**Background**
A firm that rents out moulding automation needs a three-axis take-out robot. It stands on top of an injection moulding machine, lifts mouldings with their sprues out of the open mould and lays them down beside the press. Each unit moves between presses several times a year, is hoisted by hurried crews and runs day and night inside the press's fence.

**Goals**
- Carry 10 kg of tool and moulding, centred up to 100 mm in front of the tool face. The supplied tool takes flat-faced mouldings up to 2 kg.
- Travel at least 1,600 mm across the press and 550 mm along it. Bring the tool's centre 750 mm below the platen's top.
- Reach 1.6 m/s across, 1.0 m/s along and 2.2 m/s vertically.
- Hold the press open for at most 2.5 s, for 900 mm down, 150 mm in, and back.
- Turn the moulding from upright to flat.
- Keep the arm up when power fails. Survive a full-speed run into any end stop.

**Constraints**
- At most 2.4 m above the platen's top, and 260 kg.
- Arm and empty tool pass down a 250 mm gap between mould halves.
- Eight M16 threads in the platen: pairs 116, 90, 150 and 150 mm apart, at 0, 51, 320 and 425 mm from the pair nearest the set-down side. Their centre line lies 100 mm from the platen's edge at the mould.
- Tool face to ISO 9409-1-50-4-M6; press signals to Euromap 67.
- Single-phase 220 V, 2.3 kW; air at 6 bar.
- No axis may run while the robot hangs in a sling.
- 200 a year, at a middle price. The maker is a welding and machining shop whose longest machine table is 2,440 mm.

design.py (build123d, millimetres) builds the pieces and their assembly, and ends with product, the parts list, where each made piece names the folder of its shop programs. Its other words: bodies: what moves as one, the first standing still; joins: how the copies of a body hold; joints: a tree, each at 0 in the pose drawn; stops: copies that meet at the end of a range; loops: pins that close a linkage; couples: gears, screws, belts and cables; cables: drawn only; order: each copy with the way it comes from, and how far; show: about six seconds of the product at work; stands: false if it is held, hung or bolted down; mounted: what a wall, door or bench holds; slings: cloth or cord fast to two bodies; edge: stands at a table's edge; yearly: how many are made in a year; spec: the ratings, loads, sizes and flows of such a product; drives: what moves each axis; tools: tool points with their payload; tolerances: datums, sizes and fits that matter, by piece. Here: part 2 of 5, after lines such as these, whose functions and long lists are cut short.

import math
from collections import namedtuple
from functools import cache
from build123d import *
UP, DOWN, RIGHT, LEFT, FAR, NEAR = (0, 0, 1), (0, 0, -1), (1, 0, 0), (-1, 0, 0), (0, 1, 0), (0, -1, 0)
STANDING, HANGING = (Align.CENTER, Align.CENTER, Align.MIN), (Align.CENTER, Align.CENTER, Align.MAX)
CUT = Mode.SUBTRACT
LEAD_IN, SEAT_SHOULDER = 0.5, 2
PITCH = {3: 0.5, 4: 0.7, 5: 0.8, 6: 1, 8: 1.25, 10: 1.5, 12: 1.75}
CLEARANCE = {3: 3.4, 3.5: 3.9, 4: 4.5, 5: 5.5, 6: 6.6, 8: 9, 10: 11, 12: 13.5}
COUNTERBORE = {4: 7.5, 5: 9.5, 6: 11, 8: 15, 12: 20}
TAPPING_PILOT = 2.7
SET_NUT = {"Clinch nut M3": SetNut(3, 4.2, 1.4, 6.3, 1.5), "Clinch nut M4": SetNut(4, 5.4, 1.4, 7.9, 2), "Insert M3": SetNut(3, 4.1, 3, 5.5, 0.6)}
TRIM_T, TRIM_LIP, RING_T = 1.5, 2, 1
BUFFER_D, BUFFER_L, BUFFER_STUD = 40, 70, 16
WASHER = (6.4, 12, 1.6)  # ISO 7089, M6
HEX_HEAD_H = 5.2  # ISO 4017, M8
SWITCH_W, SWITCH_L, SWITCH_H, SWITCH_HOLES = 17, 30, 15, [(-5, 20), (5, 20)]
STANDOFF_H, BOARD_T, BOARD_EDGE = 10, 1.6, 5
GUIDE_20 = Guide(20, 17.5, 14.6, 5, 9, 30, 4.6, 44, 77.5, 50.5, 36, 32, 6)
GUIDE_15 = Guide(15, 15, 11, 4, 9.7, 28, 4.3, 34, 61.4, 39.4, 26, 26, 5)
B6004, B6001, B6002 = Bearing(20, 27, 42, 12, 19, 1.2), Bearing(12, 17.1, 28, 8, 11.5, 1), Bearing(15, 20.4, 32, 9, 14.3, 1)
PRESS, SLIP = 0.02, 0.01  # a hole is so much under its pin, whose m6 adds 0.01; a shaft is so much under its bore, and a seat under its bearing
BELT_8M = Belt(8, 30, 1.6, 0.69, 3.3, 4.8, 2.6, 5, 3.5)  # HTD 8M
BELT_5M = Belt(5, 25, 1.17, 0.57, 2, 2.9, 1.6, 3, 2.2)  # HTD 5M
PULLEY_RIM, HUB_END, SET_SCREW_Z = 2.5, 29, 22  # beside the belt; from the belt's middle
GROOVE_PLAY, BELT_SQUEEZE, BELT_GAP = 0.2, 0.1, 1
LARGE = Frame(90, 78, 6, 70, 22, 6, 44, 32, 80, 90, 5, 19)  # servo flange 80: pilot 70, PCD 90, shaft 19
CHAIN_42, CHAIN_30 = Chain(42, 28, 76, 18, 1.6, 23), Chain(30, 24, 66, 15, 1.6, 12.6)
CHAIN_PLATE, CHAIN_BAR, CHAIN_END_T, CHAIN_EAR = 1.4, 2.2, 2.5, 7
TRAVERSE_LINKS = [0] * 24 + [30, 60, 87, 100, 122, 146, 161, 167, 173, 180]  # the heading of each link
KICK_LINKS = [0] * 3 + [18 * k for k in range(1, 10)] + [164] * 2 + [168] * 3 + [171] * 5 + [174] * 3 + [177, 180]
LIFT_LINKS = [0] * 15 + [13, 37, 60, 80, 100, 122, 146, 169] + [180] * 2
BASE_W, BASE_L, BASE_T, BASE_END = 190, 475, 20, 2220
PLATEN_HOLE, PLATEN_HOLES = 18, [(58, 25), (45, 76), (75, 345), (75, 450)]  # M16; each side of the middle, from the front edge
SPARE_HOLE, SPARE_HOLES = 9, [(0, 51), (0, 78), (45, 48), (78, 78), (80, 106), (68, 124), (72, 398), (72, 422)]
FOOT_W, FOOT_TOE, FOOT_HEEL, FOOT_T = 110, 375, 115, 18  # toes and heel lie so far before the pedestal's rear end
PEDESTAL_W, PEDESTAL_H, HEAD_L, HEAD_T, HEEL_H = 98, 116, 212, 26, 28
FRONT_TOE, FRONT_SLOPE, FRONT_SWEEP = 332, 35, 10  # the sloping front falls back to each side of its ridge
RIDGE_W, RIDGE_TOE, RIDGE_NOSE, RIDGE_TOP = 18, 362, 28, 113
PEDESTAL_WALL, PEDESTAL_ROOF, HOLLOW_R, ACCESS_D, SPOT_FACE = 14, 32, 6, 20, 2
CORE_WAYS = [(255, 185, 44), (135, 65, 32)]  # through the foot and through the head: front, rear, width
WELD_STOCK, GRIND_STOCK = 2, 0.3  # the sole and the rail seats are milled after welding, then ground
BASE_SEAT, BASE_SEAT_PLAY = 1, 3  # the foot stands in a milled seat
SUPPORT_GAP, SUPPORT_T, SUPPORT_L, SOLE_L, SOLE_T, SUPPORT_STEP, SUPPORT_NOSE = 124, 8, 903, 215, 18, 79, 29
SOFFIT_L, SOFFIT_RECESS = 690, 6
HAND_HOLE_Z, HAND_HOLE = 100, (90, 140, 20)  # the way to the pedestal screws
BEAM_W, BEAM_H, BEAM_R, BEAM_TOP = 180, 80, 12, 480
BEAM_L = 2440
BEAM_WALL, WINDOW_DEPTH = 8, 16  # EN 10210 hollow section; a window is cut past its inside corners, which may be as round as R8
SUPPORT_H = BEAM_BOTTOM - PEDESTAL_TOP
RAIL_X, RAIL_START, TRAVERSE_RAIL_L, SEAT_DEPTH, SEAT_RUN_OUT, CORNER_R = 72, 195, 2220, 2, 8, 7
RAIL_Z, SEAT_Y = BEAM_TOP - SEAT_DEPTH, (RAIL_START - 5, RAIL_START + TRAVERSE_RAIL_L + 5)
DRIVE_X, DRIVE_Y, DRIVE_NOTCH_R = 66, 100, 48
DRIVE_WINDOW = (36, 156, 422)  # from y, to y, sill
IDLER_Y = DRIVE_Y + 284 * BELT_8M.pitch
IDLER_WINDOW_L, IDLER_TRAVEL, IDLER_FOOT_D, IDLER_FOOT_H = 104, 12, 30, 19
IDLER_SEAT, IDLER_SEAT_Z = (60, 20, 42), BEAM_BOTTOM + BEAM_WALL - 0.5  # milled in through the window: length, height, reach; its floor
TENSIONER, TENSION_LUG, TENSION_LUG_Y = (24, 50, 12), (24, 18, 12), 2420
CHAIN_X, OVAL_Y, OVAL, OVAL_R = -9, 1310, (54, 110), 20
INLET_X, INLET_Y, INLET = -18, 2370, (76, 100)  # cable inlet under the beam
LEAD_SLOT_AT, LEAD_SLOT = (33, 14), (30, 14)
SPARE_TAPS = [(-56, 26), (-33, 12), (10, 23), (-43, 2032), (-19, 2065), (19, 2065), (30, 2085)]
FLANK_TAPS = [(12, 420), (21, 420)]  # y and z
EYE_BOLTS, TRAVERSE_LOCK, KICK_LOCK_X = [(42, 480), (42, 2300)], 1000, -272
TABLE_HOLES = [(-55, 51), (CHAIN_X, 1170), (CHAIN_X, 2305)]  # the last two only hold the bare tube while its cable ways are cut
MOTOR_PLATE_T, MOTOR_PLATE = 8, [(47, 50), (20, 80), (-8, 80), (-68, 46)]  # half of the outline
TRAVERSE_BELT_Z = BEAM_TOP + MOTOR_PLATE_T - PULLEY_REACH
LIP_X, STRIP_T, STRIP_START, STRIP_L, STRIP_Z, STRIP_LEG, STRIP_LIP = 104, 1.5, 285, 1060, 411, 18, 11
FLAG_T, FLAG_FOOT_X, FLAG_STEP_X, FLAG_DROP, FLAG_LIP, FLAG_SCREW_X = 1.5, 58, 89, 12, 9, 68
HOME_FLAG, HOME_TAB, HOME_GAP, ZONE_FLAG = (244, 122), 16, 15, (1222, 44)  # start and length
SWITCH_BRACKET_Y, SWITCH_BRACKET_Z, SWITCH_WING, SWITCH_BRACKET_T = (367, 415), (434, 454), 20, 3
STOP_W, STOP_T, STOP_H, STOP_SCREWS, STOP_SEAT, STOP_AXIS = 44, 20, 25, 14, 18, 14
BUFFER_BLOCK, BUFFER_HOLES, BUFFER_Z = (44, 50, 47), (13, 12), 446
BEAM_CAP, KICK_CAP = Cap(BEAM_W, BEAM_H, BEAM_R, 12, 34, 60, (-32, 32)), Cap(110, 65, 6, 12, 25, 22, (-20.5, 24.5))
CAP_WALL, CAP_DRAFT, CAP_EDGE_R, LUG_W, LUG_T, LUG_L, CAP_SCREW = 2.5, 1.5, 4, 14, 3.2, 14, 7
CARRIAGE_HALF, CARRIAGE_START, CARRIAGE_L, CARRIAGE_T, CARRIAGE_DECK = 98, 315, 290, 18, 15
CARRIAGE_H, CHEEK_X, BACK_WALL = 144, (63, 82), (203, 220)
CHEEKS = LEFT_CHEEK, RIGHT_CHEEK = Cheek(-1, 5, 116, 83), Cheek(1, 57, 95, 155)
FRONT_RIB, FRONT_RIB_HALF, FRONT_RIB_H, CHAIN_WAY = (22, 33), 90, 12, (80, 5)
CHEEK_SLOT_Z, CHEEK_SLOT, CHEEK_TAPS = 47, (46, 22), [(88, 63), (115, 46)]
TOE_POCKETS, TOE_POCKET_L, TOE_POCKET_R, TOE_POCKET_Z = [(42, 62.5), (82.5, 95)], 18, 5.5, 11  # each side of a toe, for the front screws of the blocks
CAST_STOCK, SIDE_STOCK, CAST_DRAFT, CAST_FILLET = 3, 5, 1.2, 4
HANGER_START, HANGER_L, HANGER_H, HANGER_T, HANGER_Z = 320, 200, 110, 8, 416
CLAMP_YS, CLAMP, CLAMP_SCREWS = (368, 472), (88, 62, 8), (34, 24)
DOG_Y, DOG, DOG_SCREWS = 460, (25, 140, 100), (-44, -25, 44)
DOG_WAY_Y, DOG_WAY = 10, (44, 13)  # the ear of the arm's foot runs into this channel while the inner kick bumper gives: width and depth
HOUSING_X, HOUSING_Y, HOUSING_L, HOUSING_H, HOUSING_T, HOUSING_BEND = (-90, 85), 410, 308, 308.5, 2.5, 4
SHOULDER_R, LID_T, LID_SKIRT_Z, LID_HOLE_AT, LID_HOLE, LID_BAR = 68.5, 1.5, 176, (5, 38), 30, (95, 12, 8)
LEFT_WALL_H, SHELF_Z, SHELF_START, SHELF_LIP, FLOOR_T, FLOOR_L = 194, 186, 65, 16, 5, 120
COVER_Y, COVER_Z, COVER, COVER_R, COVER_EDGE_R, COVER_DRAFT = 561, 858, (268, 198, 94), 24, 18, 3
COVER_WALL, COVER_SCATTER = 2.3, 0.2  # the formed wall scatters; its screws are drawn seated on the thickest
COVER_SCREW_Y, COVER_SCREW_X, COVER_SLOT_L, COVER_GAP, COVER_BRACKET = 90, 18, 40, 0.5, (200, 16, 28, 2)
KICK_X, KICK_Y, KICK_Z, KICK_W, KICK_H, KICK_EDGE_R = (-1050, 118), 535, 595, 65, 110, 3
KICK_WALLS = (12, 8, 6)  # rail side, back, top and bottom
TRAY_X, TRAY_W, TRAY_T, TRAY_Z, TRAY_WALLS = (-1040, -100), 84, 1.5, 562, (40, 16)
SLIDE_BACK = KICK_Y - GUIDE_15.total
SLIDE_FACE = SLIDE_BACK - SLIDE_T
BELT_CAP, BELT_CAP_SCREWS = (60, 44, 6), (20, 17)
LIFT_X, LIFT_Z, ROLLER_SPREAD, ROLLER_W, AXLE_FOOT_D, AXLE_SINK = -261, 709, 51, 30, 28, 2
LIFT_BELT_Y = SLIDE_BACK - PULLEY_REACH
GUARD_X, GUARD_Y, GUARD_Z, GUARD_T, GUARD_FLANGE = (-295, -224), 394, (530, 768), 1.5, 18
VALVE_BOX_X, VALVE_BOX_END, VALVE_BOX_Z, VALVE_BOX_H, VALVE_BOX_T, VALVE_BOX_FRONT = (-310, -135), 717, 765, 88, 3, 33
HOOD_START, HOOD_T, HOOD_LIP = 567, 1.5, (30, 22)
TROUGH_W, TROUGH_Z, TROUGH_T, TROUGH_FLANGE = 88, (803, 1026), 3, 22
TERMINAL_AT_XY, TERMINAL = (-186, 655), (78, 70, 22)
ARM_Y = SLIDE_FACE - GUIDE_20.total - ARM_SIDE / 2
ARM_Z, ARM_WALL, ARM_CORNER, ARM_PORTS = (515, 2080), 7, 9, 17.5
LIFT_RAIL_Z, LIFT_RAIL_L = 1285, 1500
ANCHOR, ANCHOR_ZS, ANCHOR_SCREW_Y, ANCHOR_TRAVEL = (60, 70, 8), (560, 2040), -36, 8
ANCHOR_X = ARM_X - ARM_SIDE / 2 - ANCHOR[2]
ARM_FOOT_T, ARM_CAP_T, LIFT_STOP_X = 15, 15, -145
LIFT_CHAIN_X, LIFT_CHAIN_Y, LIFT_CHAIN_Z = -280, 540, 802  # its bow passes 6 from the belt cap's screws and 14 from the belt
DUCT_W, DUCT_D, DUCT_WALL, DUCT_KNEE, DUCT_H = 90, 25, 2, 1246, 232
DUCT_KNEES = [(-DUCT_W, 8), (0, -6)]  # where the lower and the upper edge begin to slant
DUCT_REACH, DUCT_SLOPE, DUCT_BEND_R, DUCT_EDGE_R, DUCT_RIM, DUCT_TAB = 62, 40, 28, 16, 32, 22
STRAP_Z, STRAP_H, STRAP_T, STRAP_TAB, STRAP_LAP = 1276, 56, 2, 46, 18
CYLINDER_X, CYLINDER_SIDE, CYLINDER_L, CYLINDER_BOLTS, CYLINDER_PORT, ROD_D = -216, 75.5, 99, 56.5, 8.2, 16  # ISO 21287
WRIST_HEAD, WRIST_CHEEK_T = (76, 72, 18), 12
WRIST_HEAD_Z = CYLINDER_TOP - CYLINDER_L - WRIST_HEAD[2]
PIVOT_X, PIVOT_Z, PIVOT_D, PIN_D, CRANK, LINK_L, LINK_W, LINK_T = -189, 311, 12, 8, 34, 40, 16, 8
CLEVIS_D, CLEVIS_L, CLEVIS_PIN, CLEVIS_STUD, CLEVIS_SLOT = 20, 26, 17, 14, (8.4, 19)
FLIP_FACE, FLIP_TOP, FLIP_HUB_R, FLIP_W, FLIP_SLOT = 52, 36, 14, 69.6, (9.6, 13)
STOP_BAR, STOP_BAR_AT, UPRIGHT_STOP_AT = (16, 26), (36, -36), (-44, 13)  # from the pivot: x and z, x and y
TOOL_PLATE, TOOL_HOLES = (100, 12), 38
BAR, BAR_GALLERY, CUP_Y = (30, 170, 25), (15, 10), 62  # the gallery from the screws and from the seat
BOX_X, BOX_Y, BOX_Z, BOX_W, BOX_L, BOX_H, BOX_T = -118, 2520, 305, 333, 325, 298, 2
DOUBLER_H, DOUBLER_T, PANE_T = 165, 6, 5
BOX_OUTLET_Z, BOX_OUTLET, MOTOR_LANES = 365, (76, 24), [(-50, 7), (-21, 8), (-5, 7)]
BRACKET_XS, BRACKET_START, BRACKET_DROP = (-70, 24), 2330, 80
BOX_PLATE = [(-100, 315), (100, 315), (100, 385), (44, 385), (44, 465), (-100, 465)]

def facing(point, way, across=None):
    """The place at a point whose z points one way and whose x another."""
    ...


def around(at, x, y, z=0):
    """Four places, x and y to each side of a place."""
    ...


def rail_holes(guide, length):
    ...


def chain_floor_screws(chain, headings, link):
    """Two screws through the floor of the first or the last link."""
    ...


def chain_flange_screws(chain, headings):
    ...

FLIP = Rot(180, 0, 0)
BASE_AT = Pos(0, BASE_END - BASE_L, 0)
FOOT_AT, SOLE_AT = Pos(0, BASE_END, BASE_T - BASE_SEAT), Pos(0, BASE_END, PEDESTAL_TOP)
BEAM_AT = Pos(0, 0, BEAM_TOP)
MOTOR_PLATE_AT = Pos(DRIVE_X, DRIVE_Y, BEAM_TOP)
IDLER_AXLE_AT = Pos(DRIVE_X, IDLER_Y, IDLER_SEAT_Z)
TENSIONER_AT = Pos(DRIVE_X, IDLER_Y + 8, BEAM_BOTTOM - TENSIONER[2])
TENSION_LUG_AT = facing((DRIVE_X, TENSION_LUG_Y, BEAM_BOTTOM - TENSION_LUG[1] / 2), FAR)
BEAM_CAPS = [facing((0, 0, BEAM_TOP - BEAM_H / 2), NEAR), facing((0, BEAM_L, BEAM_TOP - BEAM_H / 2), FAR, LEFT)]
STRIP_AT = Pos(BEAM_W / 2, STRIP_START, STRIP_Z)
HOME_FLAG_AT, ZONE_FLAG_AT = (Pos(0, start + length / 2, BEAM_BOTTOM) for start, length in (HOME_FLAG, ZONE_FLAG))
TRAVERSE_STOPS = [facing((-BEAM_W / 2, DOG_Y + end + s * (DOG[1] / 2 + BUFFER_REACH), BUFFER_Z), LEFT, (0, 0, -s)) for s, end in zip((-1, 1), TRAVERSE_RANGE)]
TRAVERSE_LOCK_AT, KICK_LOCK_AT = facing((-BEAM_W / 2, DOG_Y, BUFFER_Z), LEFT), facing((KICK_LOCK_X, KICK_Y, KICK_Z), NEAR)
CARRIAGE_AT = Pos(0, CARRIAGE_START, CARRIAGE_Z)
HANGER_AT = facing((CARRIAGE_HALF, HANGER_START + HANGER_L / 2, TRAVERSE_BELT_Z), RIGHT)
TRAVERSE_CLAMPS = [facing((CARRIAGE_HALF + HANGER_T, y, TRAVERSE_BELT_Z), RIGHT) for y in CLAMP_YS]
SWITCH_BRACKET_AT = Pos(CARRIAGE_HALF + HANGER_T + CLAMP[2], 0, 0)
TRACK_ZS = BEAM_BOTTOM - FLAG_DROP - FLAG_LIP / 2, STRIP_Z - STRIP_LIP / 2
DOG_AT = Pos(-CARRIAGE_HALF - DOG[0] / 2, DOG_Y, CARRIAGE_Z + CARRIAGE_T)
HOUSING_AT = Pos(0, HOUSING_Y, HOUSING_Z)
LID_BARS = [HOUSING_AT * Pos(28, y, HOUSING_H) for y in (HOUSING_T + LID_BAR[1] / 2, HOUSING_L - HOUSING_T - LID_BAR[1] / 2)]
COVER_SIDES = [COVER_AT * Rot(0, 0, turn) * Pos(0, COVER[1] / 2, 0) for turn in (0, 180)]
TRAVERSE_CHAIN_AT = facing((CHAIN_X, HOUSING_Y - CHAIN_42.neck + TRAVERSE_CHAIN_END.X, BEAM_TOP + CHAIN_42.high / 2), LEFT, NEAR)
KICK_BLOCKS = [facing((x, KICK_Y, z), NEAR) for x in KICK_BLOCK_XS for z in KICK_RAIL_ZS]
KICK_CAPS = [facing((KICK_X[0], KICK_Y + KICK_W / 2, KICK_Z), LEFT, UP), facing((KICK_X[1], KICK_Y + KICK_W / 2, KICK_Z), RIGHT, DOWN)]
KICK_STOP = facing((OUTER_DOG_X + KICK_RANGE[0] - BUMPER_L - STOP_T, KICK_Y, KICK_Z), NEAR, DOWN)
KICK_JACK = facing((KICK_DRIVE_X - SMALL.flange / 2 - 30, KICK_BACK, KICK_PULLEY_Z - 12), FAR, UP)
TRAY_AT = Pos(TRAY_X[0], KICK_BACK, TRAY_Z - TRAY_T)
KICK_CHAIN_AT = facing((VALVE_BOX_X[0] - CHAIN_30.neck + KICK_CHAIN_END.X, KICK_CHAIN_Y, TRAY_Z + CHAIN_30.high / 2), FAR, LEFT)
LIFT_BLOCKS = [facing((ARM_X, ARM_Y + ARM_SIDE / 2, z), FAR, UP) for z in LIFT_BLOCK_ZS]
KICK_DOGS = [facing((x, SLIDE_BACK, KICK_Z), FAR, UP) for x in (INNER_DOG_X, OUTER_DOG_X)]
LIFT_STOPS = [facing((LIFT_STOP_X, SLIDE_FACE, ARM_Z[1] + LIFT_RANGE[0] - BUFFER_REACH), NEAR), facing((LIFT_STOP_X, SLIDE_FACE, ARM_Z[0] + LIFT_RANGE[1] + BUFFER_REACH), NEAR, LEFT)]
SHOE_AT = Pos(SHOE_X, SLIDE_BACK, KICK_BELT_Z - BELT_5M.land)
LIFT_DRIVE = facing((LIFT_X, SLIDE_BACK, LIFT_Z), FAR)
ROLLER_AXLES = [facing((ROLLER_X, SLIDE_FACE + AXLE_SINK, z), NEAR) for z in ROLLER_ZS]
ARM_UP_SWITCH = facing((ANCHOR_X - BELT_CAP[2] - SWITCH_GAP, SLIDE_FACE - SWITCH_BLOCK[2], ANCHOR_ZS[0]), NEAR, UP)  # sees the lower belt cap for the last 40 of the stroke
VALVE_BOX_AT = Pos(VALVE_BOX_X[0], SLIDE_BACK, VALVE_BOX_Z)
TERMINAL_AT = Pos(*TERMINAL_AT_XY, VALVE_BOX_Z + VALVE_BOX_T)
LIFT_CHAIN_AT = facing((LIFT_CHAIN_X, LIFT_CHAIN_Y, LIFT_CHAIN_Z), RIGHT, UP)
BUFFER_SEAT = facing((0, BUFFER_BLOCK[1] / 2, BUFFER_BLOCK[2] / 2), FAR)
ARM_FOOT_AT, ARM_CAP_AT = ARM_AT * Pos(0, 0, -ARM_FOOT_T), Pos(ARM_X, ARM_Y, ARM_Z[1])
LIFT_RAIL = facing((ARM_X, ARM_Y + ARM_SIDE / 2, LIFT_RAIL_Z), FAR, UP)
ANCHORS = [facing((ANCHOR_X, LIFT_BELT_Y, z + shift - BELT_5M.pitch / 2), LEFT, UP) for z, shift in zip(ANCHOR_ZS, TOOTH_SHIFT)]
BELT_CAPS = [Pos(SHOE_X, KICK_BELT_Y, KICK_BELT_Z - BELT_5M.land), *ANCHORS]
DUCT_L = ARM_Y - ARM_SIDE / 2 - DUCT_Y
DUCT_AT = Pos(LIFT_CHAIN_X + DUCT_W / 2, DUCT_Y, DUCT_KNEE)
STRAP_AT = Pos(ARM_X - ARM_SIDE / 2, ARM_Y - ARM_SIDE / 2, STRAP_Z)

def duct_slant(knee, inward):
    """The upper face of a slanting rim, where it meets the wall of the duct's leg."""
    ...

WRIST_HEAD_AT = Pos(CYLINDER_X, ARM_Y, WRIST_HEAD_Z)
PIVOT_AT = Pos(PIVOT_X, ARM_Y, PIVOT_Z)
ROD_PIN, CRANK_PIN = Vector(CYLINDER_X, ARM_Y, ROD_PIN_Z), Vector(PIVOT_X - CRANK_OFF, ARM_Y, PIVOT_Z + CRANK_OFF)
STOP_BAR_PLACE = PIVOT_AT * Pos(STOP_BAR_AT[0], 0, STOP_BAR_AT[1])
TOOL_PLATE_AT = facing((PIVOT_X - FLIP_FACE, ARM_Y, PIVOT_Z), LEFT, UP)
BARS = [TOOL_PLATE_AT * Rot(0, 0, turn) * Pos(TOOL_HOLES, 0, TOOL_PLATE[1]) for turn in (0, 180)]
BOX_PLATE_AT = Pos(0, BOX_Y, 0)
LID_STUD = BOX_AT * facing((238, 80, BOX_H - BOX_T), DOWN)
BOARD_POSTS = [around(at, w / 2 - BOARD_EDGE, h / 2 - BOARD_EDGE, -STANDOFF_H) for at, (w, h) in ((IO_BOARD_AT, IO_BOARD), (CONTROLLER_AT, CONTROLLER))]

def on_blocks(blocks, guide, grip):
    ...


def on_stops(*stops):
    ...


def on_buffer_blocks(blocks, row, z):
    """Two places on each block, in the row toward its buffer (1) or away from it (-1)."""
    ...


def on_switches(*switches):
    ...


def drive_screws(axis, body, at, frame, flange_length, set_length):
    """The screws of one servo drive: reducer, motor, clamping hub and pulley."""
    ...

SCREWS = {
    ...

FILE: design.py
    "tray": ("carriage", "Button", 4, 10, [TRAY_AT * facing((x, TRAY_T, 30), FAR) for x in (35, 325, 615, 905)]),
    "kick chain": ("carriage", "Button", 5, 10, [KICK_CHAIN_AT * p for p in chain_floor_screws(CHAIN_30, KICK_LINKS, 0)]),
    "housing": ("carriage", "Cap", 6, 16, [HOUSING_AT * Pos(s * sum(CHEEK_X) / 2, y, FLOOR_T) for s in (-1, 1) for y in (32, 55)]),
    "chain to housing": ("carriage", "Button", 5, 12, [TRAVERSE_CHAIN_AT * p for p in chain_flange_screws(CHAIN_42, TRAVERSE_LINKS)]),
    "io posts": ("carriage", "Standoff", 3, 5, BOARD_POSTS[0]),
    "io board": ("carriage", "Button", 3, 6, [p * Pos(0, 0, STANDOFF_H + BOARD_T) for p in BOARD_POSTS[0]]),
    "housing lid": ("carriage", "Button", 4, 10, [at * Pos(x, 0, LID_T) for at in LID_BARS for x in (-28, 41)]),
    **{name: ("carriage", "Button", 4, 8, [at * Rot(COVER_DRAFT, 0, 0) * facing((y, COVER_SCATTER, COVER_SCREW_X), FAR) for y in (-COVER_SCREW_Y, COVER_SCREW_Y)]) for name, at in zip(("cover top", "cover bottom"), COVER_SIDES)},
    "kick blocks": ("slide", "Cap", 4, 12, on_blocks(KICK_BLOCKS, GUIDE_15, 8)),
    "lift blocks": ("slide", "Cap", 5, 12, on_blocks(LIFT_BLOCKS, GUIDE_20, 7)),
    "kick dogs": ("slide", "Cap", 6, 30, on_stops(*KICK_DOGS)),
    "lift stops": ("slide", "Cap", 8, 60, on_buffer_blocks(LIFT_STOPS, 1, BUFFER_BLOCK[2])),
    "shoe": ("slide", "Cap", 5, 20, [SHOE_AT * facing((x, -8, 4), NEAR) for x in (-22, 22)]),
    "kick belt": ("slide", "Cap", 4, 12, around(BELT_CAPS[0], *BELT_CAP_SCREWS, BELT_CAP[2])),
    "roller axles": ("slide", "Cap", 8, 12, [at * Pos(0, 0, -4) * FLIP for at in ROLLER_AXLES]),
    **drive_screws("lift", "slide", LIFT_DRIVE, LARGE, 20, 8),
    "arm up switch": ("slide", "Cap", 3, 40, on_switches(ARM_UP_SWITCH)),
    "guard": ("slide", "Button", 4, 10, [facing((GUARD_X[0] - 10, SLIDE_FACE - GUARD_T, z), NEAR) for z in (595, 715)]),
    "valve box": ("slide", "Cap", 5, 12, [VALVE_BOX_AT * facing((x, VALVE_BOX_T, 22), FAR) for x in (22, 78, 138)]),
    "trough": ("slide", "Button", 5, 12, [facing((LIFT_CHAIN_X + x, SLIDE_BACK + TROUGH_T, 818), FAR) for x in (-57, 57)]),
    "terminal": ("slide", "Button", 4, 8, [TERMINAL_AT * Pos(-28, s * (TERMINAL[1] / 2 + 6), 3) for s in (-1, 1)]),
    "chain to slide": ("slide", "Button", 5, 12, [KICK_CHAIN_AT * p for p in chain_flange_screws(CHAIN_30, KICK_LINKS)]),
    "lift chain": ("slide", "Button", 5, 12, [LIFT_CHAIN_AT * p for p in chain_floor_screws(CHAIN_42, LIFT_LINKS, 0)]),
    "hood left": ("slide", "Button", 4, 8, [facing((VALVE_BOX_X[0] - HOOD_T, HOOD_START + y, VALVE_BOX_Z + VALVE_BOX_H - 12), LEFT) for y in (8, 22)]),
    "hood right": ("slide", "Button", 4, 8, [facing((VALVE_BOX_X[1] + HOOD_T, HOOD_START + y, VALVE_BOX_Z + VALVE_BOX_H - 12), RIGHT) for y in (8, 22)]),
    "lift rail": ("arm", "Cap", 5, 16, [LIFT_RAIL * p for p in rail_holes(GUIDE_20, LIFT_RAIL_L)]),
    "arm cap": ("arm", "Cap", 6, 30, around(ARM_CAP_AT, ARM_PORTS, ARM_PORTS, ARM_CAP_T)),
    "arm foot": ("arm", "Cap", 6, 25, [p * FLIP for p in around(ARM_FOOT_AT, ARM_PORTS, ARM_PORTS, 7)]),
    "anchors": ("arm", "Cap", 6, 20, [at * Pos(x, ANCHOR_SCREW_Y, WASHER[2]) for at in ANCHORS for x in (-18, 18)]),
    "lift belt": ("arm", "Cap", 4, 12, [p for at in ANCHORS for p in around(at, *BELT_CAP_SCREWS, BELT_CAP[2])]),
    "lift tension": ("arm", "Cap", 4, 35, [Pos(ANCHOR_X + ANCHOR[2] / 2, LIFT_BELT_Y - 25, ARM_Z[1] + ARM_CAP_T)]),
    "duct": ("arm", "Button", 5, 10, [DUCT_AT * duct_slant(DUCT_KNEES[0], 1) * facing((-DUCT_RIM * k / 4, DUCT_L - DUCT_WALL, 8 - DUCT_TAB), NEAR) for k in (1, 3)]),
    "strap": ("arm", "Button", 5, 10, [STRAP_AT * facing((x, -STRAP_T, z), NEAR) for x in (14, 36) for z in (-20, 20)]),
    "chain to duct": ("arm", "Button", 5, 10, [LIFT_CHAIN_AT * p * Pos(0, 0, -CHAIN_END_T - DUCT_WALL) * FLIP for p in chain_floor_screws(CHAIN_42, LIFT_LINKS, -1)]),
    "cylinder": ("arm", "Cap", 6, 130, [p * FLIP for p in around(WRIST_HEAD_AT, CYLINDER_BOLTS / 2, CYLINDER_BOLTS / 2)]),
    **{name: ("arm", "Cap", 6, 25, [facing((x, ARM_Y + way[1] * (WRIST_HEAD[1] / 2 + WRIST_CHEEK_T), z), way) for x, z in (
        *[(CYLINDER_X + s * 7, WRIST_HEAD_Z + WRIST_HEAD[2] / 2) for s in (-1, 1)],
        *[(PIVOT_X + STOP_BAR_AT[0], PIVOT_Z + STOP_BAR_AT[1] + s * STOP_BAR[1] / 4) for s in (-1, 1)])])
       for name, way in (("near cheek", NEAR), ("far cheek", FAR))},
    "upright stop": ("arm", "Hex", 8, 45, [PIVOT_AT * facing((*UPRIGHT_STOP_AT, FLIP_TOP + HEX_HEAD_H), DOWN)]),
    "level stop": ("arm", "Hex", 8, 25, [PIVOT_AT * facing((FLIP_HUB_R + HEX_HEAD_H, 0, STOP_BAR_AT[1]), LEFT)]),
    "pivot pin": ("wrist", "Set", 5, 6, [PIVOT_AT * facing((0, 15, -PIVOT_D / 2 - 6), DOWN)]),
    "crank pin": ("wrist", "Set", 6, 20, [facing(CRANK_PIN - (PIN_D / 2 + 20, 15, 0), LEFT)]),
    "tool plate": ("wrist", "Cap", 6, 16, around(TOOL_PLATE_AT, 7, 28, 5)),
    "suction bars": ("wrist", "Cap", 6, 35, around(TOOL_PLATE_AT, TOOL_HOLES, TOOL_HOLES, TOOL_PLATE[1] + BAR[2])),
}

# Each dowelled joint stands once: body, diameter, length, how far the pins stand out, the pieces they are pressed into, and their places on the joint's face
DOWELS = {
    "kick beam": ("carriage", 8, 20, 8, ["Carriage-1"] * 2, [facing((x, KICK_Y, KICK_Z), FAR) for x in (-40, 40)]),
    "rod pin": ("piston rod", PIN_D, CLEVIS_D, 0, ["Rod clevis-1"], [facing(ROD_PIN - (0, CLEVIS_D / 2, 0), NEAR)]),
    "traverse stops": ("frame", 8, 20, 8, ["Buffer block-1"] * 2 + ["Buffer block-2"] * 2, [p * FLIP for p in on_buffer_blocks(TRAVERSE_STOPS, -1, 0)]),
    "lift stops": ("slide", 8, 20, 8, ["Buffer block-3"] * 2 + ["Buffer block-4"] * 2, [p * FLIP for p in on_buffer_blocks(LIFT_STOPS, -1, 0)]),
    "foot": ("frame", 8, 20, 9, ["Base plate-1"] * 2, [FOOT_AT * Pos(0, -y, 0) for y in (130, 330)]),
    "pedestal": ("frame", 10, 30, 12, ["Pedestal-1"] * 2, [SOLE_AT * Pos(0, -y, 0) for y in (28, 195)]),
    "dog": ("carriage", 10, 30, 15, ["Carriage-1"] * 2, [DOG_AT * facing((DOG[0] / 2, y, -CARRIAGE_T / 2), LEFT) for y in (-60, 60)]),
    "lower anchor": ("arm", 6, 14, 7, ["Arm-1"] * 2, [ANCHORS[0] * Pos(x, y, -ANCHOR[2]) for x, y in ((0, ANCHOR_SCREW_Y), (-22, -25))]),
    "cheeks": ("arm", 6, 14, 7, ["Wrist head-1"] * 4, [WRIST_HEAD_AT * facing((x, s * WRIST_HEAD[1] / 2, WRIST_HEAD[2] / 2), (0, s, 0)) for s in (-1, 1) for x in (-18, 18)]),
    "tool plate": ("wrist", 6, 14, 7, ["Flip block-1"] * 2, [TOOL_PLATE_AT * Pos(24, y, 0) for y in (-28, 28)]),
    "suction bars": ("wrist", 6, 14, 7, ["Suction bar-1"] * 2 + ["Suction bar-2"] * 2, [at * Pos(0, y, 0) * FLIP for at in BARS for y in (-22, 22)]),
}
DOWEL_NAMES = {(8, 20): "Dowel", (10, 30): "Dowel 10x30", (6, 14): "Dowel 6x14"}


def seats(*joints):
    return [place for joint in joints for place in SCREWS[joint][4]]


def screw_places(*size):
    return seats(*[joint for joint, entry in SCREWS.items() if entry[1:4] == size])


def screw_name(kind, d, length):
    return f"Standoff M{d}" if kind == "Standoff" else f"{kind} screw {'' if kind == 'Tapping' else 'M'}{d}x{length}"


CHAIN_SHEETS = {"kick chain": TRAY_T, "chain to duct": DUCT_WALL, "chain to slide": VALVE_BOX_T, "lift chain": TROUGH_T, "chain to housing": HOUSING_T}
NUTS_M5 = [p * Pos(0, 0, -CHAIN_END_T - t) * FLIP for joint, t in CHAIN_SHEETS.items() for p in seats(joint)]
NUTS_M5 += [p * Pos(0, 0, -BOX_T - RING_T) * FLIP for p in seats("earth", "chassis earth")] + [LID_STUD * Pos(0, 0, 2 * RING_T)]
EARTH_RINGS = [p * Pos(0, 0, -RING_T) for p in seats("earth", "chassis earth", "frame earth")] + [LID_STUD * Pos(0, 0, RING_T)]
JACK_NUT = KICK_JACK * facing((0, -STOP_T / 2, STOP_AXIS), NEAR)
STOP_NUTS = [PIVOT_AT * facing((*UPRIGHT_STOP_AT, WRIST_HEAD_Z - PIVOT_Z), DOWN), STOP_BAR_PLACE * facing((-STOP_BAR[0] / 2, 0, 0), LEFT)]
WASHERS = [p * Pos(0, 0, -WASHER[2]) for p in seats("anchors")]

# Thin sheet and plastic carry set nuts: the nut, its depth under the screw's head, and the walls that carry it
SET_NUTS = {
    "beam caps": ("Insert M3", BEAM_WALL + LUG_T, ["Beam cap-1", "Beam cap-2"] * 2),
    "kick caps": ("Insert M3", KICK_WALLS[0] + LUG_T, ["Kick cap-1"] * 2 + ["Kick cap-2"] * 2),
    "controller posts": ("Clinch nut M3", BOX_T, ["Chassis-1"] * 4),
    "io posts": ("Clinch nut M3", HOUSING_T, ["Housing-1"] * 4),
    "chassis posts": ("Clinch nut M4", BOX_T, ["Box tub-1"] * 4),
    "servo drives": ("Clinch nut M4", 3 + BOX_T, ["Chassis-1"] * 6),
    "filter and resistor": ("Clinch nut M4", 3 + BOX_T, ["Chassis-1"] * 4),
    "din rail": ("Clinch nut M4", 1 + BOX_T, ["DIN shelf-1"] * 3),
    "din shelf": ("Clinch nut M4", 2 * BOX_T, ["Chassis-1"] * 3),
    "window": ("Clinch nut M4", PANE_T + BOX_T, ["Box front-1"] * 2 + ["Box back-1"] * 2),
    "box lid": ("Clinch nut M4", 2 * BOX_T, ["Box front-1"] * 2 + ["Box back-1"] * 2),
    **{joint: ("Clinch nut M4", COVER_SCATTER + COVER_WALL + COVER_BRACKET[3], [f"Cover bracket-{n}"] * 2) for n, joint in ((1, "cover top"), (2, "cover bottom"))},
    "terminal": ("Clinch nut M4", 3 + VALVE_BOX_T, ["Valve tray-1"] * 2),
    **{joint: ("Clinch nut M4", HOOD_T + VALVE_BOX_T, ["Valve tray-1"] * 2) for joint in ("hood left", "hood right")},
}
NutSeat = namedtuple("NutSeat", "joint wall at")
NUT_SEATS = {name: [NutSeat(joint, wall, p * Pos(0, 0, -depth) * FLIP) for joint, (nut, depth, walls) in SET_NUTS.items() if nut == name for p, wall in zip(seats(joint), walls)] for name in SET_NUT}


# ================================================================ features
def block(x0, x1, y0, y1, z0, z1, mode=Mode.ADD):
    with Locations(((x0 + x1) / 2, (y0 + y1) / 2, (z0 + z1) / 2)):
        Box(abs(x1 - x0), abs(y1 - y0), abs(z1 - z0), mode=mode)


def disc(d, z0, z1, mode=Mode.ADD):
    with Locations((0, 0, (z0 + z1) / 2)):
        Cylinder(d / 2, abs(z1 - z0), mode=mode)


def window(x0, x1, y0, y1, r=0, mode=CUT):
    with Locations(((x0 + x1) / 2, (y0 + y1) / 2)):
        if r:
            RectangleRounded(abs(x1 - x0), abs(y1 - y0), r, mode=mode)
        else:
            Rectangle(abs(x1 - x0), abs(y1 - y0), mode=mode)


def clearance_holes(at, *joints, sunk=0):
    """Holes for the screws of these joints in the piece that sits at `at`; `sunk` counterbores them."""
    for joint in joints:
        _, _, d, length, places = SCREWS[joint]
        with Locations(*[at.inverse() * p for p in places]):
            disc(CLEARANCE[d], -length, 1, CUT)
            if sunk:
                disc(COUNTERBORE[d], 0, sunk, CUT)


def tapped_holes(at, *joints, past=4):
    """Threads right through a wall that ends at most `past` beyond the screws' tips."""
    for joint in joints:
        _, kind, d, length, places = SCREWS[joint]
        with Locations(*[at.inverse() * p for p in places]):
            disc(TAPPING_PILOT if kind == "Tapping" else d, -length - past, 0, CUT)


def nut_holes(at, *joints):
    """The holes that the set nuts of these joints sit in."""
    for joint in joints:
        nut, depth, _ = SET_NUTS[joint]
        with Locations(*[at.inverse() * p for p in seats(joint)]):
            disc(SET_NUT[nut].hole, -depth - 1, 0, CUT)


def blind_thread(d, reach):
    """A thread two pitches deeper than its screw can reach, in a hole drilled three pitches deeper again."""
    disc(d, -reach - 2 * PITCH[d], 0, CUT)
    disc(round(d - PITCH[d], 1), -reach - 5 * PITCH[d], 0, CUT)


def blind_threads(at, *joints, travel=0):
    for joint in joints:
        _, _, d, length, places = SCREWS[joint]
        with Locations(*[at.inverse() * p for p in places]):
            blind_thread(d, length + travel)


def dowel_seats(at, *joints, past=2):
    """The reamed holes that the dowels of these joints are pressed into."""
    for joint in joints:
        _, d, length, out, _, places = DOWELS[joint]
        with Locations(*[at.inverse() * p for p in places]):
            disc(d - PRESS, out - length - past, 0, CUT)


def dowel_holes(at, joint, depth):
    """The reamed holes that slip over a joint's dowels."""
    _, d, *_, places = DOWELS[joint]
    with Locations(*[at.inverse() * p for p in places]):
        disc(d + SLIP, 0, depth, CUT)


def pilot_bore(d, top, depth):
    """A bore with a lead-in at its upper mouth."""
    disc(d, top - depth, top, CUT)
    with Locations((0, 0, top)):
        Cone(d / 2, d / 2 + LEAD_IN, LEAD_IN, align=HANGING, mode=CUT)


def folded(plane, points, t, r=None):
    """The section of a folded sheet: one face runs through the points, the metal lies to their left; r is the inside radius."""
    points = [Vector(p) for p in points]
    ways = [(b - a).normalized() for a, b in zip(points, points[1:])]
    left = [Vector(-w.Y, w.X) for w in ways]
    other = [p + (a + b) * (t / (1 + a.dot(b))) for p, a, b in zip(points, left[:1] + left, left + left[-1:])]
    with BuildSketch(plane) as section:
        Polygon(*points, *reversed(other), align=None)
        for k in range(1, len(points) - 1):
            inner, outer = (other[k], points[k]) if ways[k - 1].cross(ways[k]).Z > 0 else (points[k], other[k])
            for corner, radius in ((inner, r or t), (outer, (r or t) + t)):
                fillet(section.vertices().sort_by_distance(corner)[0], radius)
    return section.sketch


def outline(points, r=0, plane=Plane.XY):
    with BuildSketch(plane) as shape:
        Polygon(*points, align=None)
        if r:
            fillet(shape.vertices(), r)
    return shape.sketch


def tooth_grooves(belt, count, top):
    """Grooves along y that take a belt's teeth."""
    with BuildSketch(Plane.XY.offset(top)) as grooves:
        with GridLocations(belt.pitch, 1, count, 1):
            SlotCenterToCenter(belt.width, belt.groove, rotation=90)
    return grooves.sketch

# ================================================================ base, pedestal and support
def make_base_plate():
    with BuildPart() as plate:
        block(-BASE_W / 2, BASE_W / 2, 0, BASE_L, 0, BASE_T)
        for d, holes in ((PLATEN_HOLE, PLATEN_HOLES), (SPARE_HOLE, SPARE_HOLES)):
            with Locations(*{(s * x, y, 0) for x, y in holes for s in (-1, 1)}):
                disc(d, 0, BASE_T, CUT)
        with BuildSketch(Plane.XY.offset(BASE_T)):
            window(-FOOT_W / 2 - BASE_SEAT_PLAY, FOOT_W / 2 + BASE_SEAT_PLAY, BASE_L - FOOT_TOE - BASE_SEAT_PLAY, BASE_L - FOOT_HEEL + BASE_SEAT_PLAY, CORNER_R, Mode.ADD)
        extrude(amount=-BASE_SEAT, mode=CUT)
        tapped_holes(BASE_AT, "foot front", "foot")
        dowel_seats(BASE_AT, "foot")
    return plate.part


def pedestal_side(x):
    """The leaning column's outline, so far from the parting plane."""
    less, toe = x * math.tan(math.radians(CAST_DRAFT)), FRONT_TOE - FRONT_SWEEP * x / (PEDESTAL_W / 2)
    top, brow = PEDESTAL_H + CAST_STOCK + 1 - less, FOOT_T + (toe - HEAD_L + less) * math.tan(math.radians(FRONT_SLOPE))
    return outline([(-toe, FOOT_T), (-FOOT_HEEL - less, FOOT_T), (-FOOT_HEEL - less, HEEL_H + less), (-less, PEDESTAL_H - HEAD_T + less), (-less, top),
                    (less - HEAD_L, top), (less - HEAD_L, brow)], plane=Plane.YZ.offset(x))


def pedestal_casting():
    """As cast round its core, parted down the middle, with stock on foot and head."""
    with BuildPart() as casting:
        loft([pedestal_side(0), pedestal_side(PEDESTAL_W / 2)], ruled=True)
        with BuildSketch(Plane.YZ):
            window(-FOOT_TOE, -FOOT_HEEL, -CAST_STOCK - 1, FOOT_T + SPOT_FACE, mode=Mode.ADD)
        extrude(amount=FOOT_W / 2, taper=CAST_DRAFT)
        ridge = [(-RIDGE_TOE, FOOT_T), (CAST_FILLET - HEAD_L, FOOT_T), (CAST_FILLET - HEAD_L, RIDGE_TOP), (-RIDGE_TOE, RIDGE_NOSE)]
        extrude(outline(ridge, plane=Plane.YZ), amount=RIDGE_W / 2, taper=CAST_DRAFT)
        mirror(about=Plane.YZ)
        fillet([e for e in casting.edges() if e.is_interior], CAST_FILLET - 1)
    return casting.part


def pedestal_core(prints=0):
    """The hollow and its two ways out; the prints stand so far beyond foot and head."""
    floor, roof, slope = FOOT_T + SPOT_FACE, PEDESTAL_H - PEDESTAL_ROOF, math.radians(FRONT_SLOPE)
    toe, heel, knee = FRONT_TOE - FRONT_SWEEP - PEDESTAL_WALL / math.sin(slope), FOOT_HEEL + PEDESTAL_WALL, HEEL_H + PEDESTAL_WALL * 2 / 3
    lean = FOOT_HEEL / (PEDESTAL_H - HEAD_T - HEEL_H)
    corners = [(-toe, floor), (-heel, floor), (-heel, knee), ((roof - knee) * lean - heel, roof), ((roof - floor) / math.tan(slope) - toe, roof)]
    with BuildPart() as core:
        extrude(outline(corners, HOLLOW_R, Plane.YZ), amount=PEDESTAL_W / 2 - PEDESTAL_WALL, taper=CAST_DRAFT)
        for (front, rear, width), span in zip(CORE_WAYS, ((-prints - 2 * HOLLOW_R, floor + 2 * HOLLOW_R), (roof - HOLLOW_R - 2, PEDESTAL_H + prints + 2 * HOLLOW_R))):
            with BuildSketch(Plane.YZ):
                window(-front, -rear, *span, HOLLOW_R, Mode.ADD)
            extrude(amount=width / 2, taper=CAST_DRAFT)
        fillet([e for face in core.faces().filter_by(Axis.X) if face.center().X > 1 for e in face.edges() if not e.is_interior], CAST_FILLET)
        mirror(about=Plane.YZ)
    return core.part


def make_pedestal():
    with BuildPart() as pedestal:
        add(pedestal_casting())
        add(pedestal_core(), mode=CUT)
        block(-FOOT_W, FOOT_W, -FOOT_TOE - 1, 1, 0, PEDESTAL_H, Mode.INTERSECT)
        with Locations(*[FOOT_AT.inverse() * p for p in seats("foot front", "foot")]):
            disc(ACCESS_D, 0, PEDESTAL_H, CUT)  # spot faces, and the driver's way through the head
        clearance_holes(FOOT_AT, "foot front", "foot")
        dowel_holes(FOOT_AT, "foot", DOWELS["foot"][3] + 2)
        blind_threads(FOOT_AT, "pedestal")
        dowel_seats(FOOT_AT, "pedestal")
    return pedestal.part


def make_support_cheek():
    corners = [(0, 0), (0, SUPPORT_H), (-SUPPORT_L, SUPPORT_H), (-SUPPORT_L, SUPPORT_H - SUPPORT_NOSE), (-SOLE_L, SUPPORT_STEP), (-SOLE_L, 0)]
    with BuildPart() as cheek:
        with BuildSketch(Plane.YZ) as side:
            Polygon(*corners, align=None)
            fillet(side.vertices().sort_by_distance(corners[4])[0], SUPPORT_T / 2)
        extrude(amount=SUPPORT_T / 2, both=True)
    return cheek.part


def make_support_sole():
    with BuildPart() as sole:
        block(-SUPPORT_GAP / 2, SUPPORT_GAP / 2, -SOLE_L, 0, 0, SOLE_T)
        clearance_holes(SOLE_AT, "pedestal")
        dowel_holes(SOLE_AT, "pedestal", SOLE_T)
    return sole.part


def make_support_soffit():
    with BuildPart() as soffit:
        block(-SUPPORT_GAP / 2, SUPPORT_GAP / 2, -SOFFIT_L, 0, 0, SUPPORT_T)
    return soffit.part


def make_support_back():
    with BuildPart() as back:
        block(-SUPPORT_GAP / 2, SUPPORT_GAP / 2, -SUPPORT_T, 0, 0, SUPPORT_H - SOLE_T)
        with BuildSketch(Plane.XZ):
            with Locations((0, HAND_HOLE_Z)):
                RectangleRounded(*HAND_HOLE)
        extrude(amount=SUPPORT_T, mode=CUT)
    return back.part


def make_box_gusset():
    reach = BOX_Y - SUPPORT_T - BRACKET_START
    with BuildPart() as gusset:
        extrude(outline([(0, 0), (0, -12), (reach, -BRACKET_DROP), (reach, 0)], plane=Plane.YZ), amount=SUPPORT_T)
    return gusset.part


def make_box_plate():
    with BuildPart() as plate:
        with BuildSketch(Plane.XZ) as face:
            Polygon(*BOX_PLATE, align=None)
            fillet(face.vertices(), 4)
            with Locations((INLET_X, BOX_OUTLET_Z)):
                RectangleRounded(*BOX_OUTLET, 5, mode=CUT)
        extrude(amount=SUPPORT_T)
        tapped_holes(BOX_PLATE_AT, "box", "frame earth")
    return plate.part


# ================================================================ traverse
def make_traverse_beam():
    half, flank = BEAM_W / 2, Plane.YZ.offset(BEAM_W / 2)
    with BuildPart() as beam:
        with BuildSketch(Plane.XZ):
            with Locations((0, -BEAM_H / 2)):
                RectangleRounded(BEAM_W, BEAM_H, BEAM_R)
                RectangleRounded(BEAM_W - 2 * BEAM_WALL, BEAM_H - 2 * BEAM_WALL, BEAM_R - BEAM_WALL, mode=CUT)
        extrude(amount=-BEAM_L)
        for s in (-1, 1):  # rail seats, each with a shoulder: milled from the flank, then ground
            shoulder = s * (RAIL_X - GUIDE_20.width / 2)
            with BuildSketch(Plane.YZ.offset(shoulder)):
                window(SEAT_Y[0] - SEAT_RUN_OUT, SEAT_Y[1] + SEAT_RUN_OUT, GRIND_STOCK - SEAT_DEPTH, 3 * SEAT_RUN_OUT, SEAT_RUN_OUT, Mode.ADD)
            extrude(amount=s * half, mode=CUT)
            block(shoulder, s * half, *SEAT_Y, -SEAT_DEPTH, 0, CUT)
        with BuildSketch():  # top wall: the drive pulley's notch and the cable ways
            with Locations((DRIVE_X + DRIVE_NOTCH_R / 2, DRIVE_Y)):
                SlotCenterToCenter(DRIVE_NOTCH_R, 2 * DRIVE_NOTCH_R)
            with Locations((CHAIN_X, OVAL_Y)):
                RectangleRounded(*OVAL, OVAL_R)
            with Locations(LEAD_SLOT_AT):
                SlotOverall(*LEAD_SLOT)
        extrude(amount=-BEAM_WALL, mode=CUT)
        with BuildSketch(Plane.XY.offset(-BEAM_H)):  # bottom wall: cable inlet and the idler's slot
            with Locations((INLET_X, INLET_Y)):
                RectangleRounded(*INLET, CORNER_R)
            with Locations((DRIVE_X, IDLER_Y)):
                SlotCenterToCenter(IDLER_TRAVEL, CLEARANCE[10], rotation=90)
        extrude(amount=BEAM_WALL, mode=CUT)
        with BuildSketch(flank):  # the belt leaves and enters by two windows
            window(*DRIVE_WINDOW[:2], DRIVE_WINDOW[2] - BEAM_TOP, -BEAM_WALL, CORNER_R, Mode.ADD)
            window(IDLER_Y - IDLER_WINDOW_L / 2, IDLER_Y + IDLER_WINDOW_L / 2, IDLER_SEAT_Z - BEAM_TOP, -BEAM_WALL, CORNER_R, Mode.ADD)
        extrude(amount=-WINDOW_DEPTH, mode=CUT)
        with BuildSketch(flank):  # a flat floor for the idler's axle
            with Locations((IDLER_Y, IDLER_SEAT_Z - BEAM_TOP + IDLER_SEAT[1] / 2)):
                RectangleRounded(*IDLER_SEAT[:2], CORNER_R)
        extrude(amount=-IDLER_SEAT[2], mode=CUT)
        with Locations(*SPARE_TAPS):
            disc(5, -BEAM_WALL, 0, CUT)
        with Locations(*[facing((half, y, z - BEAM_TOP), RIGHT) for y, z in FLANK_TAPS]):
            disc(4, -BEAM_WALL, 0, CUT)
        with Locations(*EYE_BOLTS):
            disc(12, -BEAM_WALL, 0, CUT)
        with Locations(Pos(0, TRAVERSE_LOCK, -BEAM_TOP) * TRAVERSE_LOCK_AT):
            disc(8, -BEAM_WALL, 0, CUT)
        dowel_holes(BEAM_AT, "traverse stops", BEAM_WALL)
        with Locations(*TABLE_HOLES):
            disc(CLEARANCE[6], -BEAM_H, 0, CUT)
        tapped_holes(BEAM_AT, "traverse rails", "motor plate", "flag strip", "home flag", "zone flag", "traverse stops", "traverse chain", "regulator strap")
        clearance_holes(BEAM_AT, "beam caps")
    return beam.part


def make_motor_plate():
    with BuildPart() as plate:
        extrude(outline(MOTOR_PLATE + [(x, -y) for x, y in reversed(MOTOR_PLATE)], 5), amount=MOTOR_PLATE_T)
        pilot_bore(LARGE.pilot, MOTOR_PLATE_T, MOTOR_PLATE_T)
        clearance_holes(MOTOR_PLATE_AT, "motor plate")
        tapped_holes(MOTOR_PLATE_AT, "traverse reducer")
    return plate.part


def axle_profile(bearing, foot_d, foot_h, shoulder, wheel_w):
    """A stub axle as radius and height: foot, shoulder for the inner ring, seat, DIN 471 groove, lead-in."""
    foot, collar, seat, groove = foot_d / 2, bearing.split / 2 - 0.5, (bearing.bore - SLIP) / 2, bearing.groove / 2
    low = shoulder + wheel_w
    high = low + bearing.clip + 0.1
    top = high + 2.5
    return [(0, 0), (foot - LEAD_IN, 0), (foot, LEAD_IN), (foot, foot_h), (collar, foot_h), (collar, shoulder), (seat, shoulder),
            (seat, low), (groove, low), (groove, high), (seat, high), (seat, top - LEAD_IN), (seat - LEAD_IN, top), (0, top)]


IDLER_W, KICK_IDLER_W = (belt.width + 2 * PULLEY_RIM for belt in (BELT_8M, BELT_5M))
IDLER_AXLE = axle_profile(B6004, IDLER_FOOT_D, IDLER_FOOT_H, TRAVERSE_BELT_Z - IDLER_W / 2 - IDLER_SEAT_Z, IDLER_W)
ROLLER_AXLE = axle_profile(B6002, AXLE_FOOT_D - 0.1, 11.5, SLIDE_FACE + AXLE_SINK - LIFT_BELT_Y - ROLLER_W / 2, ROLLER_W)


def make_idler_axle():
    with BuildPart() as axle:
        revolve(outline(IDLER_AXLE, plane=Plane.XZ), Axis.Z)
        blind_threads(IDLER_AXLE_AT, "idler axle")
    return axle.part


def make_tensioner():
    with BuildPart() as plate:
        Box(*TENSIONER, align=STANDING)
        clearance_holes(TENSIONER_AT, "idler axle")
        blind_threads(TENSIONER_AT, "traverse tension", travel=IDLER_TRAVEL / 2)
    return plate.part


def make_tension_lug():
    with BuildPart() as lug:
        Box(*TENSION_LUG, align=STANDING)
        clearance_holes(TENSION_LUG_AT, "traverse tension")
    return lug.part


def cap_dome(cap, inset):
    """An end cap's crowned body, or with inset the room inside it."""
    rise = cap.crown - cap.edge
    radius = (cap.long**2 / 4 + rise**2) / (2 * rise)
    with BuildPart() as dome:
        with BuildSketch():
            RectangleRounded(cap.long - 2 * inset, cap.short - 2 * inset, cap.corner - inset)
        extrude(amount=cap.crown + 1, taper=CAP_DRAFT)
        with Locations((0, 0, cap.crown - radius)):
            Cylinder(radius - inset, 2 * cap.short, rotation=(90, 0, 0), mode=Mode.INTERSECT)
        fillet(dome.faces().sort_by(Axis.Z)[-1].edges(), CAP_EDGE_R - inset)
    return dome.part


def cap_lugs(cap):
    """Four drafted lugs that enter the beam's end."""
    with BuildPart() as lugs:
        with BuildSketch(Plane.XY.offset(cap.crown)):
            grown = cap.crown * math.tan(math.radians(0.5))
            with Locations(*[(x, y - math.copysign(LUG_T / 2, y)) for x in (-cap.lug_x, cap.lug_x) for y in cap.lug_faces]):
                Rectangle(LUG_W + 2 * grown, LUG_T + 2 * grown)
        extrude(amount=cap.crown + LUG_L, dir=DOWN, taper=0.5)
        with Locations((0, 0, cap.crown - CAP_WALL / 2)):
            rise = cap.crown - cap.edge
            Cylinder((cap.long**2 / 4 + rise**2) / (2 * rise), 2 * cap.short, rotation=(90, 0, 0), align=(Align.CENTER, Align.MAX, Align.CENTER), mode=Mode.INTERSECT)
    return lugs.part


def cap_moulding(cap):
    with BuildPart() as moulding:
        add(cap_dome(cap, 0))
        add(cap_dome(cap, CAP_WALL), mode=CUT)
        add(cap_lugs(cap))
    return moulding.part


def make_beam_cap():
    with BuildPart() as cap:
        add(cap_moulding(BEAM_CAP))
        nut_holes(BEAM_CAPS[0], "beam caps")
    return cap.part


def make_kick_cap():
    with BuildPart() as cap:
        add(cap_moulding(KICK_CAP))
        nut_holes(KICK_CAPS[0], "kick caps")
    return cap.part


def make_flag_strip():
    out = LIP_X - BEAM_W / 2
    with BuildPart() as strip:
        extrude(folded(Plane.XZ, [(out, -STRIP_LIP), (out, 0), (STRIP_T, 0), (STRIP_T, STRIP_LEG)], STRIP_T), amount=-STRIP_L)
        clearance_holes(STRIP_AT, "flag strip")
    return strip.part


def stepped_flag(length, at, joint):
    """A foot under the beam, a step down, a shelf and the lip."""
    section = [(LIP_X, -FLAG_DROP - FLAG_LIP), (LIP_X, -FLAG_DROP), (FLAG_STEP_X, -FLAG_DROP), (FLAG_STEP_X, 0), (FLAG_FOOT_X, 0)]
    with BuildPart() as flag:
        extrude(folded(Plane.XZ, section, FLAG_T), amount=length / 2, both=True)
        clearance_holes(at, joint)
    return flag.part


def make_home_flag():
    tab = HOME_FLAG[1] / 2 - HOME_TAB
    with BuildPart() as flag:
        add(stepped_flag(HOME_FLAG[1], HOME_FLAG_AT, "home flag"))
        block(FLAG_STEP_X + 3 * FLAG_T, LIP_X, tab - HOME_GAP, tab, -FLAG_DROP - FLAG_LIP, 0, CUT)
    return flag.part


def make_zone_flag():
    return stepped_flag(ZONE_FLAG[1], ZONE_FLAG_AT, "zone flag")


def make_switch_bracket():
    """A channel whose wings reach down to the two tracks."""
    (near, far), (low, high), t = SWITCH_BRACKET_Y, SWITCH_BRACKET_Z, SWITCH_BRACKET_T
    home_end, zone_end = (z - SWITCH_W / 2 - t for z in TRACK_ZS)
    with BuildPart() as bracket:
        extrude(folded(Plane.XY.offset(home_end), [(SWITCH_WING, far), (0, far), (0, near), (SWITCH_WING, near)], t), amount=high - home_end)
        block(0, 2 * t + 1, near, far, home_end, low, CUT)
        block(0, SWITCH_WING, far - t, far, home_end, zone_end, CUT)
        clearance_holes(SWITCH_BRACKET_AT, "switch bracket")
        tapped_holes(SWITCH_BRACKET_AT, "home switch", "zone switch")
    return bracket.part


def make_stop_block():
    """Carries a bumper or a jack screw toward +y, or meets a bumper."""
    with BuildPart() as stop:
        Box(STOP_W, STOP_T, STOP_H, align=STANDING)
        clearance_holes(KICK_STOP, "kick stop", sunk=STOP_H)
        with Locations(facing((0, 0, STOP_AXIS), FAR)):
            disc(6, -STOP_T, STOP_T, CUT)
    return stop.part


def make_buffer_block():
    """Carries a buffer toward +y; its dowels take the blow, its screws only hold it down."""
    with BuildPart() as stop:
        Box(*BUFFER_BLOCK, align=STANDING)
        clearance_holes(TRAVERSE_STOPS[0], "traverse stops")
        dowel_seats(TRAVERSE_STOPS[0], "traverse stops")
        with Locations(BUFFER_SEAT):
            blind_thread(8, BUFFER_STUD)
    return stop.part


# ================================================================ carriage
def drafted(foot, top, z0, z1):
    """A block between two rectangles (x0, x1, y0, y1); the upper one is drawn in by the casting's draft."""
    lean = (z1 - z0) * math.tan(math.radians(CAST_DRAFT))
    with BuildPart() as lump:
        for (x0, x1, y0, y1), z, less in ((foot, z0, 0), (top or foot, z1, lean)):
            with BuildSketch(Plane.XY.offset(z)):
                window(x0 + less, x1 - less, y0 + less, y1 - less, mode=Mode.ADD)
        loft(ruled=True)
    return lump.part


def carriage_casting():
    """As cast, with stock on the sole, the sides, the back and the top."""
    half, top, back = CARRIAGE_HALF + SIDE_STOCK, CARRIAGE_H + CAST_STOCK, BACK_WALL[1] + SIDE_STOCK
    with BuildPart() as casting:
        add(drafted((-half, half, 0, CARRIAGE_L), None, -CAST_STOCK, CARRIAGE_T))
        add(drafted((-half, half, BACK_WALL[0] - 1, back), None, -CAST_STOCK, top))
        for cheek in CHEEKS:
            span = sorted(cheek.side * x for x in CHEEK_X)
            add(drafted((*span, cheek.toe, BACK_WALL[1]), (*span, cheek.shoulder, BACK_WALL[1]), CARRIAGE_T, top))
        rib_top, ledge_end = CARRIAGE_T + FRONT_RIB_H, RIGHT_CHEEK.shoulder
        add(drafted((*CHEEK_X, LEFT_CHEEK.toe, ledge_end), (*CHEEK_X, FRONT_RIB[0] - CAST_FILLET - 1, ledge_end), CARRIAGE_T, rib_top))  # the right cheek's low toe
        add(drafted((-FRONT_RIB_HALF, FRONT_RIB_HALF, *FRONT_RIB), None, CARRIAGE_T, rib_top))
        fillet([e for e in casting.edges() if e.is_interior], CAST_FILLET)
    return casting.part


def make_carriage():
    with BuildPart() as carriage:
        add(carriage_casting())
        block(-CARRIAGE_HALF, CARRIAGE_HALF, -1, CARRIAGE_L + 1, 0, CARRIAGE_H, Mode.INTERSECT)
        block(-CARRIAGE_HALF, CARRIAGE_HALF, BACK_WALL[1], CARRIAGE_L + 1, CARRIAGE_DECK, CARRIAGE_H, CUT)  # the kick beam's seat
        block(CHAIN_X - CHAIN_WAY[0] / 2, CHAIN_X + CHAIN_WAY[0] / 2, -1, CARRIAGE_L + 1, 0, CHAIN_WAY[1], CUT)
        for cheek in CHEEKS:
            with BuildSketch(Plane.YZ):
                with Locations((cheek.slot, CHEEK_SLOT_Z)):
                    SlotOverall(*CHEEK_SLOT, rotation=90)
            extrude(amount=cheek.side * CARRIAGE_HALF, mode=CUT)
            with BuildSketch(Plane.XY.offset(TOE_POCKET_Z)):
                for x0, x1 in TOE_POCKETS:
                    window(cheek.side * x0, cheek.side * x1, -TOE_POCKET_L, TOE_POCKET_L, TOE_POCKET_R, Mode.ADD)
            extrude(amount=CARRIAGE_T, mode=CUT)
        clearance_holes(CARRIAGE_AT, "carriage", sunk=CARRIAGE_T)
        clearance_holes(CARRIAGE_AT, "carriage front", "carriage rear")
        clearance_holes(CARRIAGE_AT, "kick beam", sunk=10)
        dowel_seats(CARRIAGE_AT, "kick beam", past=13)
        dowel_seats(CARRIAGE_AT, "dog")
        with Locations(*[facing((0, y, z), RIGHT) for y, z in CHEEK_TAPS]):
            disc(6, *CHEEK_X, CUT)
        tapped_holes(CARRIAGE_AT, "deck blank")
        blind_threads(CARRIAGE_AT, "hanger", "dog", "housing")
    return carriage.part


def make_belt_hanger():
    with BuildPart() as hanger:
        block(-HANGER_L / 2, HANGER_L / 2, HANGER_Z - TRAVERSE_BELT_Z, HANGER_Z + HANGER_H - TRAVERSE_BELT_Z, 0, HANGER_T)
        extrude(tooth_grooves(BELT_8M, HANGER_L // BELT_8M.pitch, HANGER_T), amount=-BELT_8M.depth - GROOVE_PLAY, mode=CUT)
        clearance_holes(HANGER_AT, "hanger")
        tapped_holes(HANGER_AT, "traverse clamps")
    return hanger.part


def belt_channel(belt):
    """How deep a clamp's channel is, so that it squeezes the belt's back."""
    return round(belt.land + belt.back - BELT_SQUEEZE, 1)


def belt_clamp(size, belt, at, joint):
    with BuildPart() as clamp:
        Box(*size, align=STANDING)
        Box(size[0], belt.width + BELT_GAP, belt_channel(belt), align=STANDING, mode=CUT)
        clearance_holes(at, joint)
    return clamp.part


def make_traverse_clamp():
    with BuildPart() as clamp:
        add(belt_clamp(CLAMP, BELT_8M, TRAVERSE_CLAMPS[0], "traverse clamps"))
        tapped_holes(TRAVERSE_CLAMPS[0], "switch bracket")
    return clamp.part


def make_belt_cap():
    return belt_clamp(BELT_CAP, BELT_5M, BELT_CAPS[0], "kick belt")


def make_traverse_dog():
    with BuildPart() as dog:
        Box(*DOG, align=HANGING)
        with Locations(((DOG_WAY[1] - DOG[0]) / 2, DOG_WAY_Y)):
            Box(DOG_WAY[1], DOG_WAY[0], DOG[2], align=HANGING, mode=CUT)
        clearance_holes(DOG_AT, "dog", sunk=DOG[0])
        dowel_holes(DOG_AT, "dog", DOG[0])
        with Locations(DOG_AT.inverse() * TRAVERSE_LOCK_AT):
            disc(CLEARANCE[8], 0, 2 * DOG[0], CUT)
    return dog.part
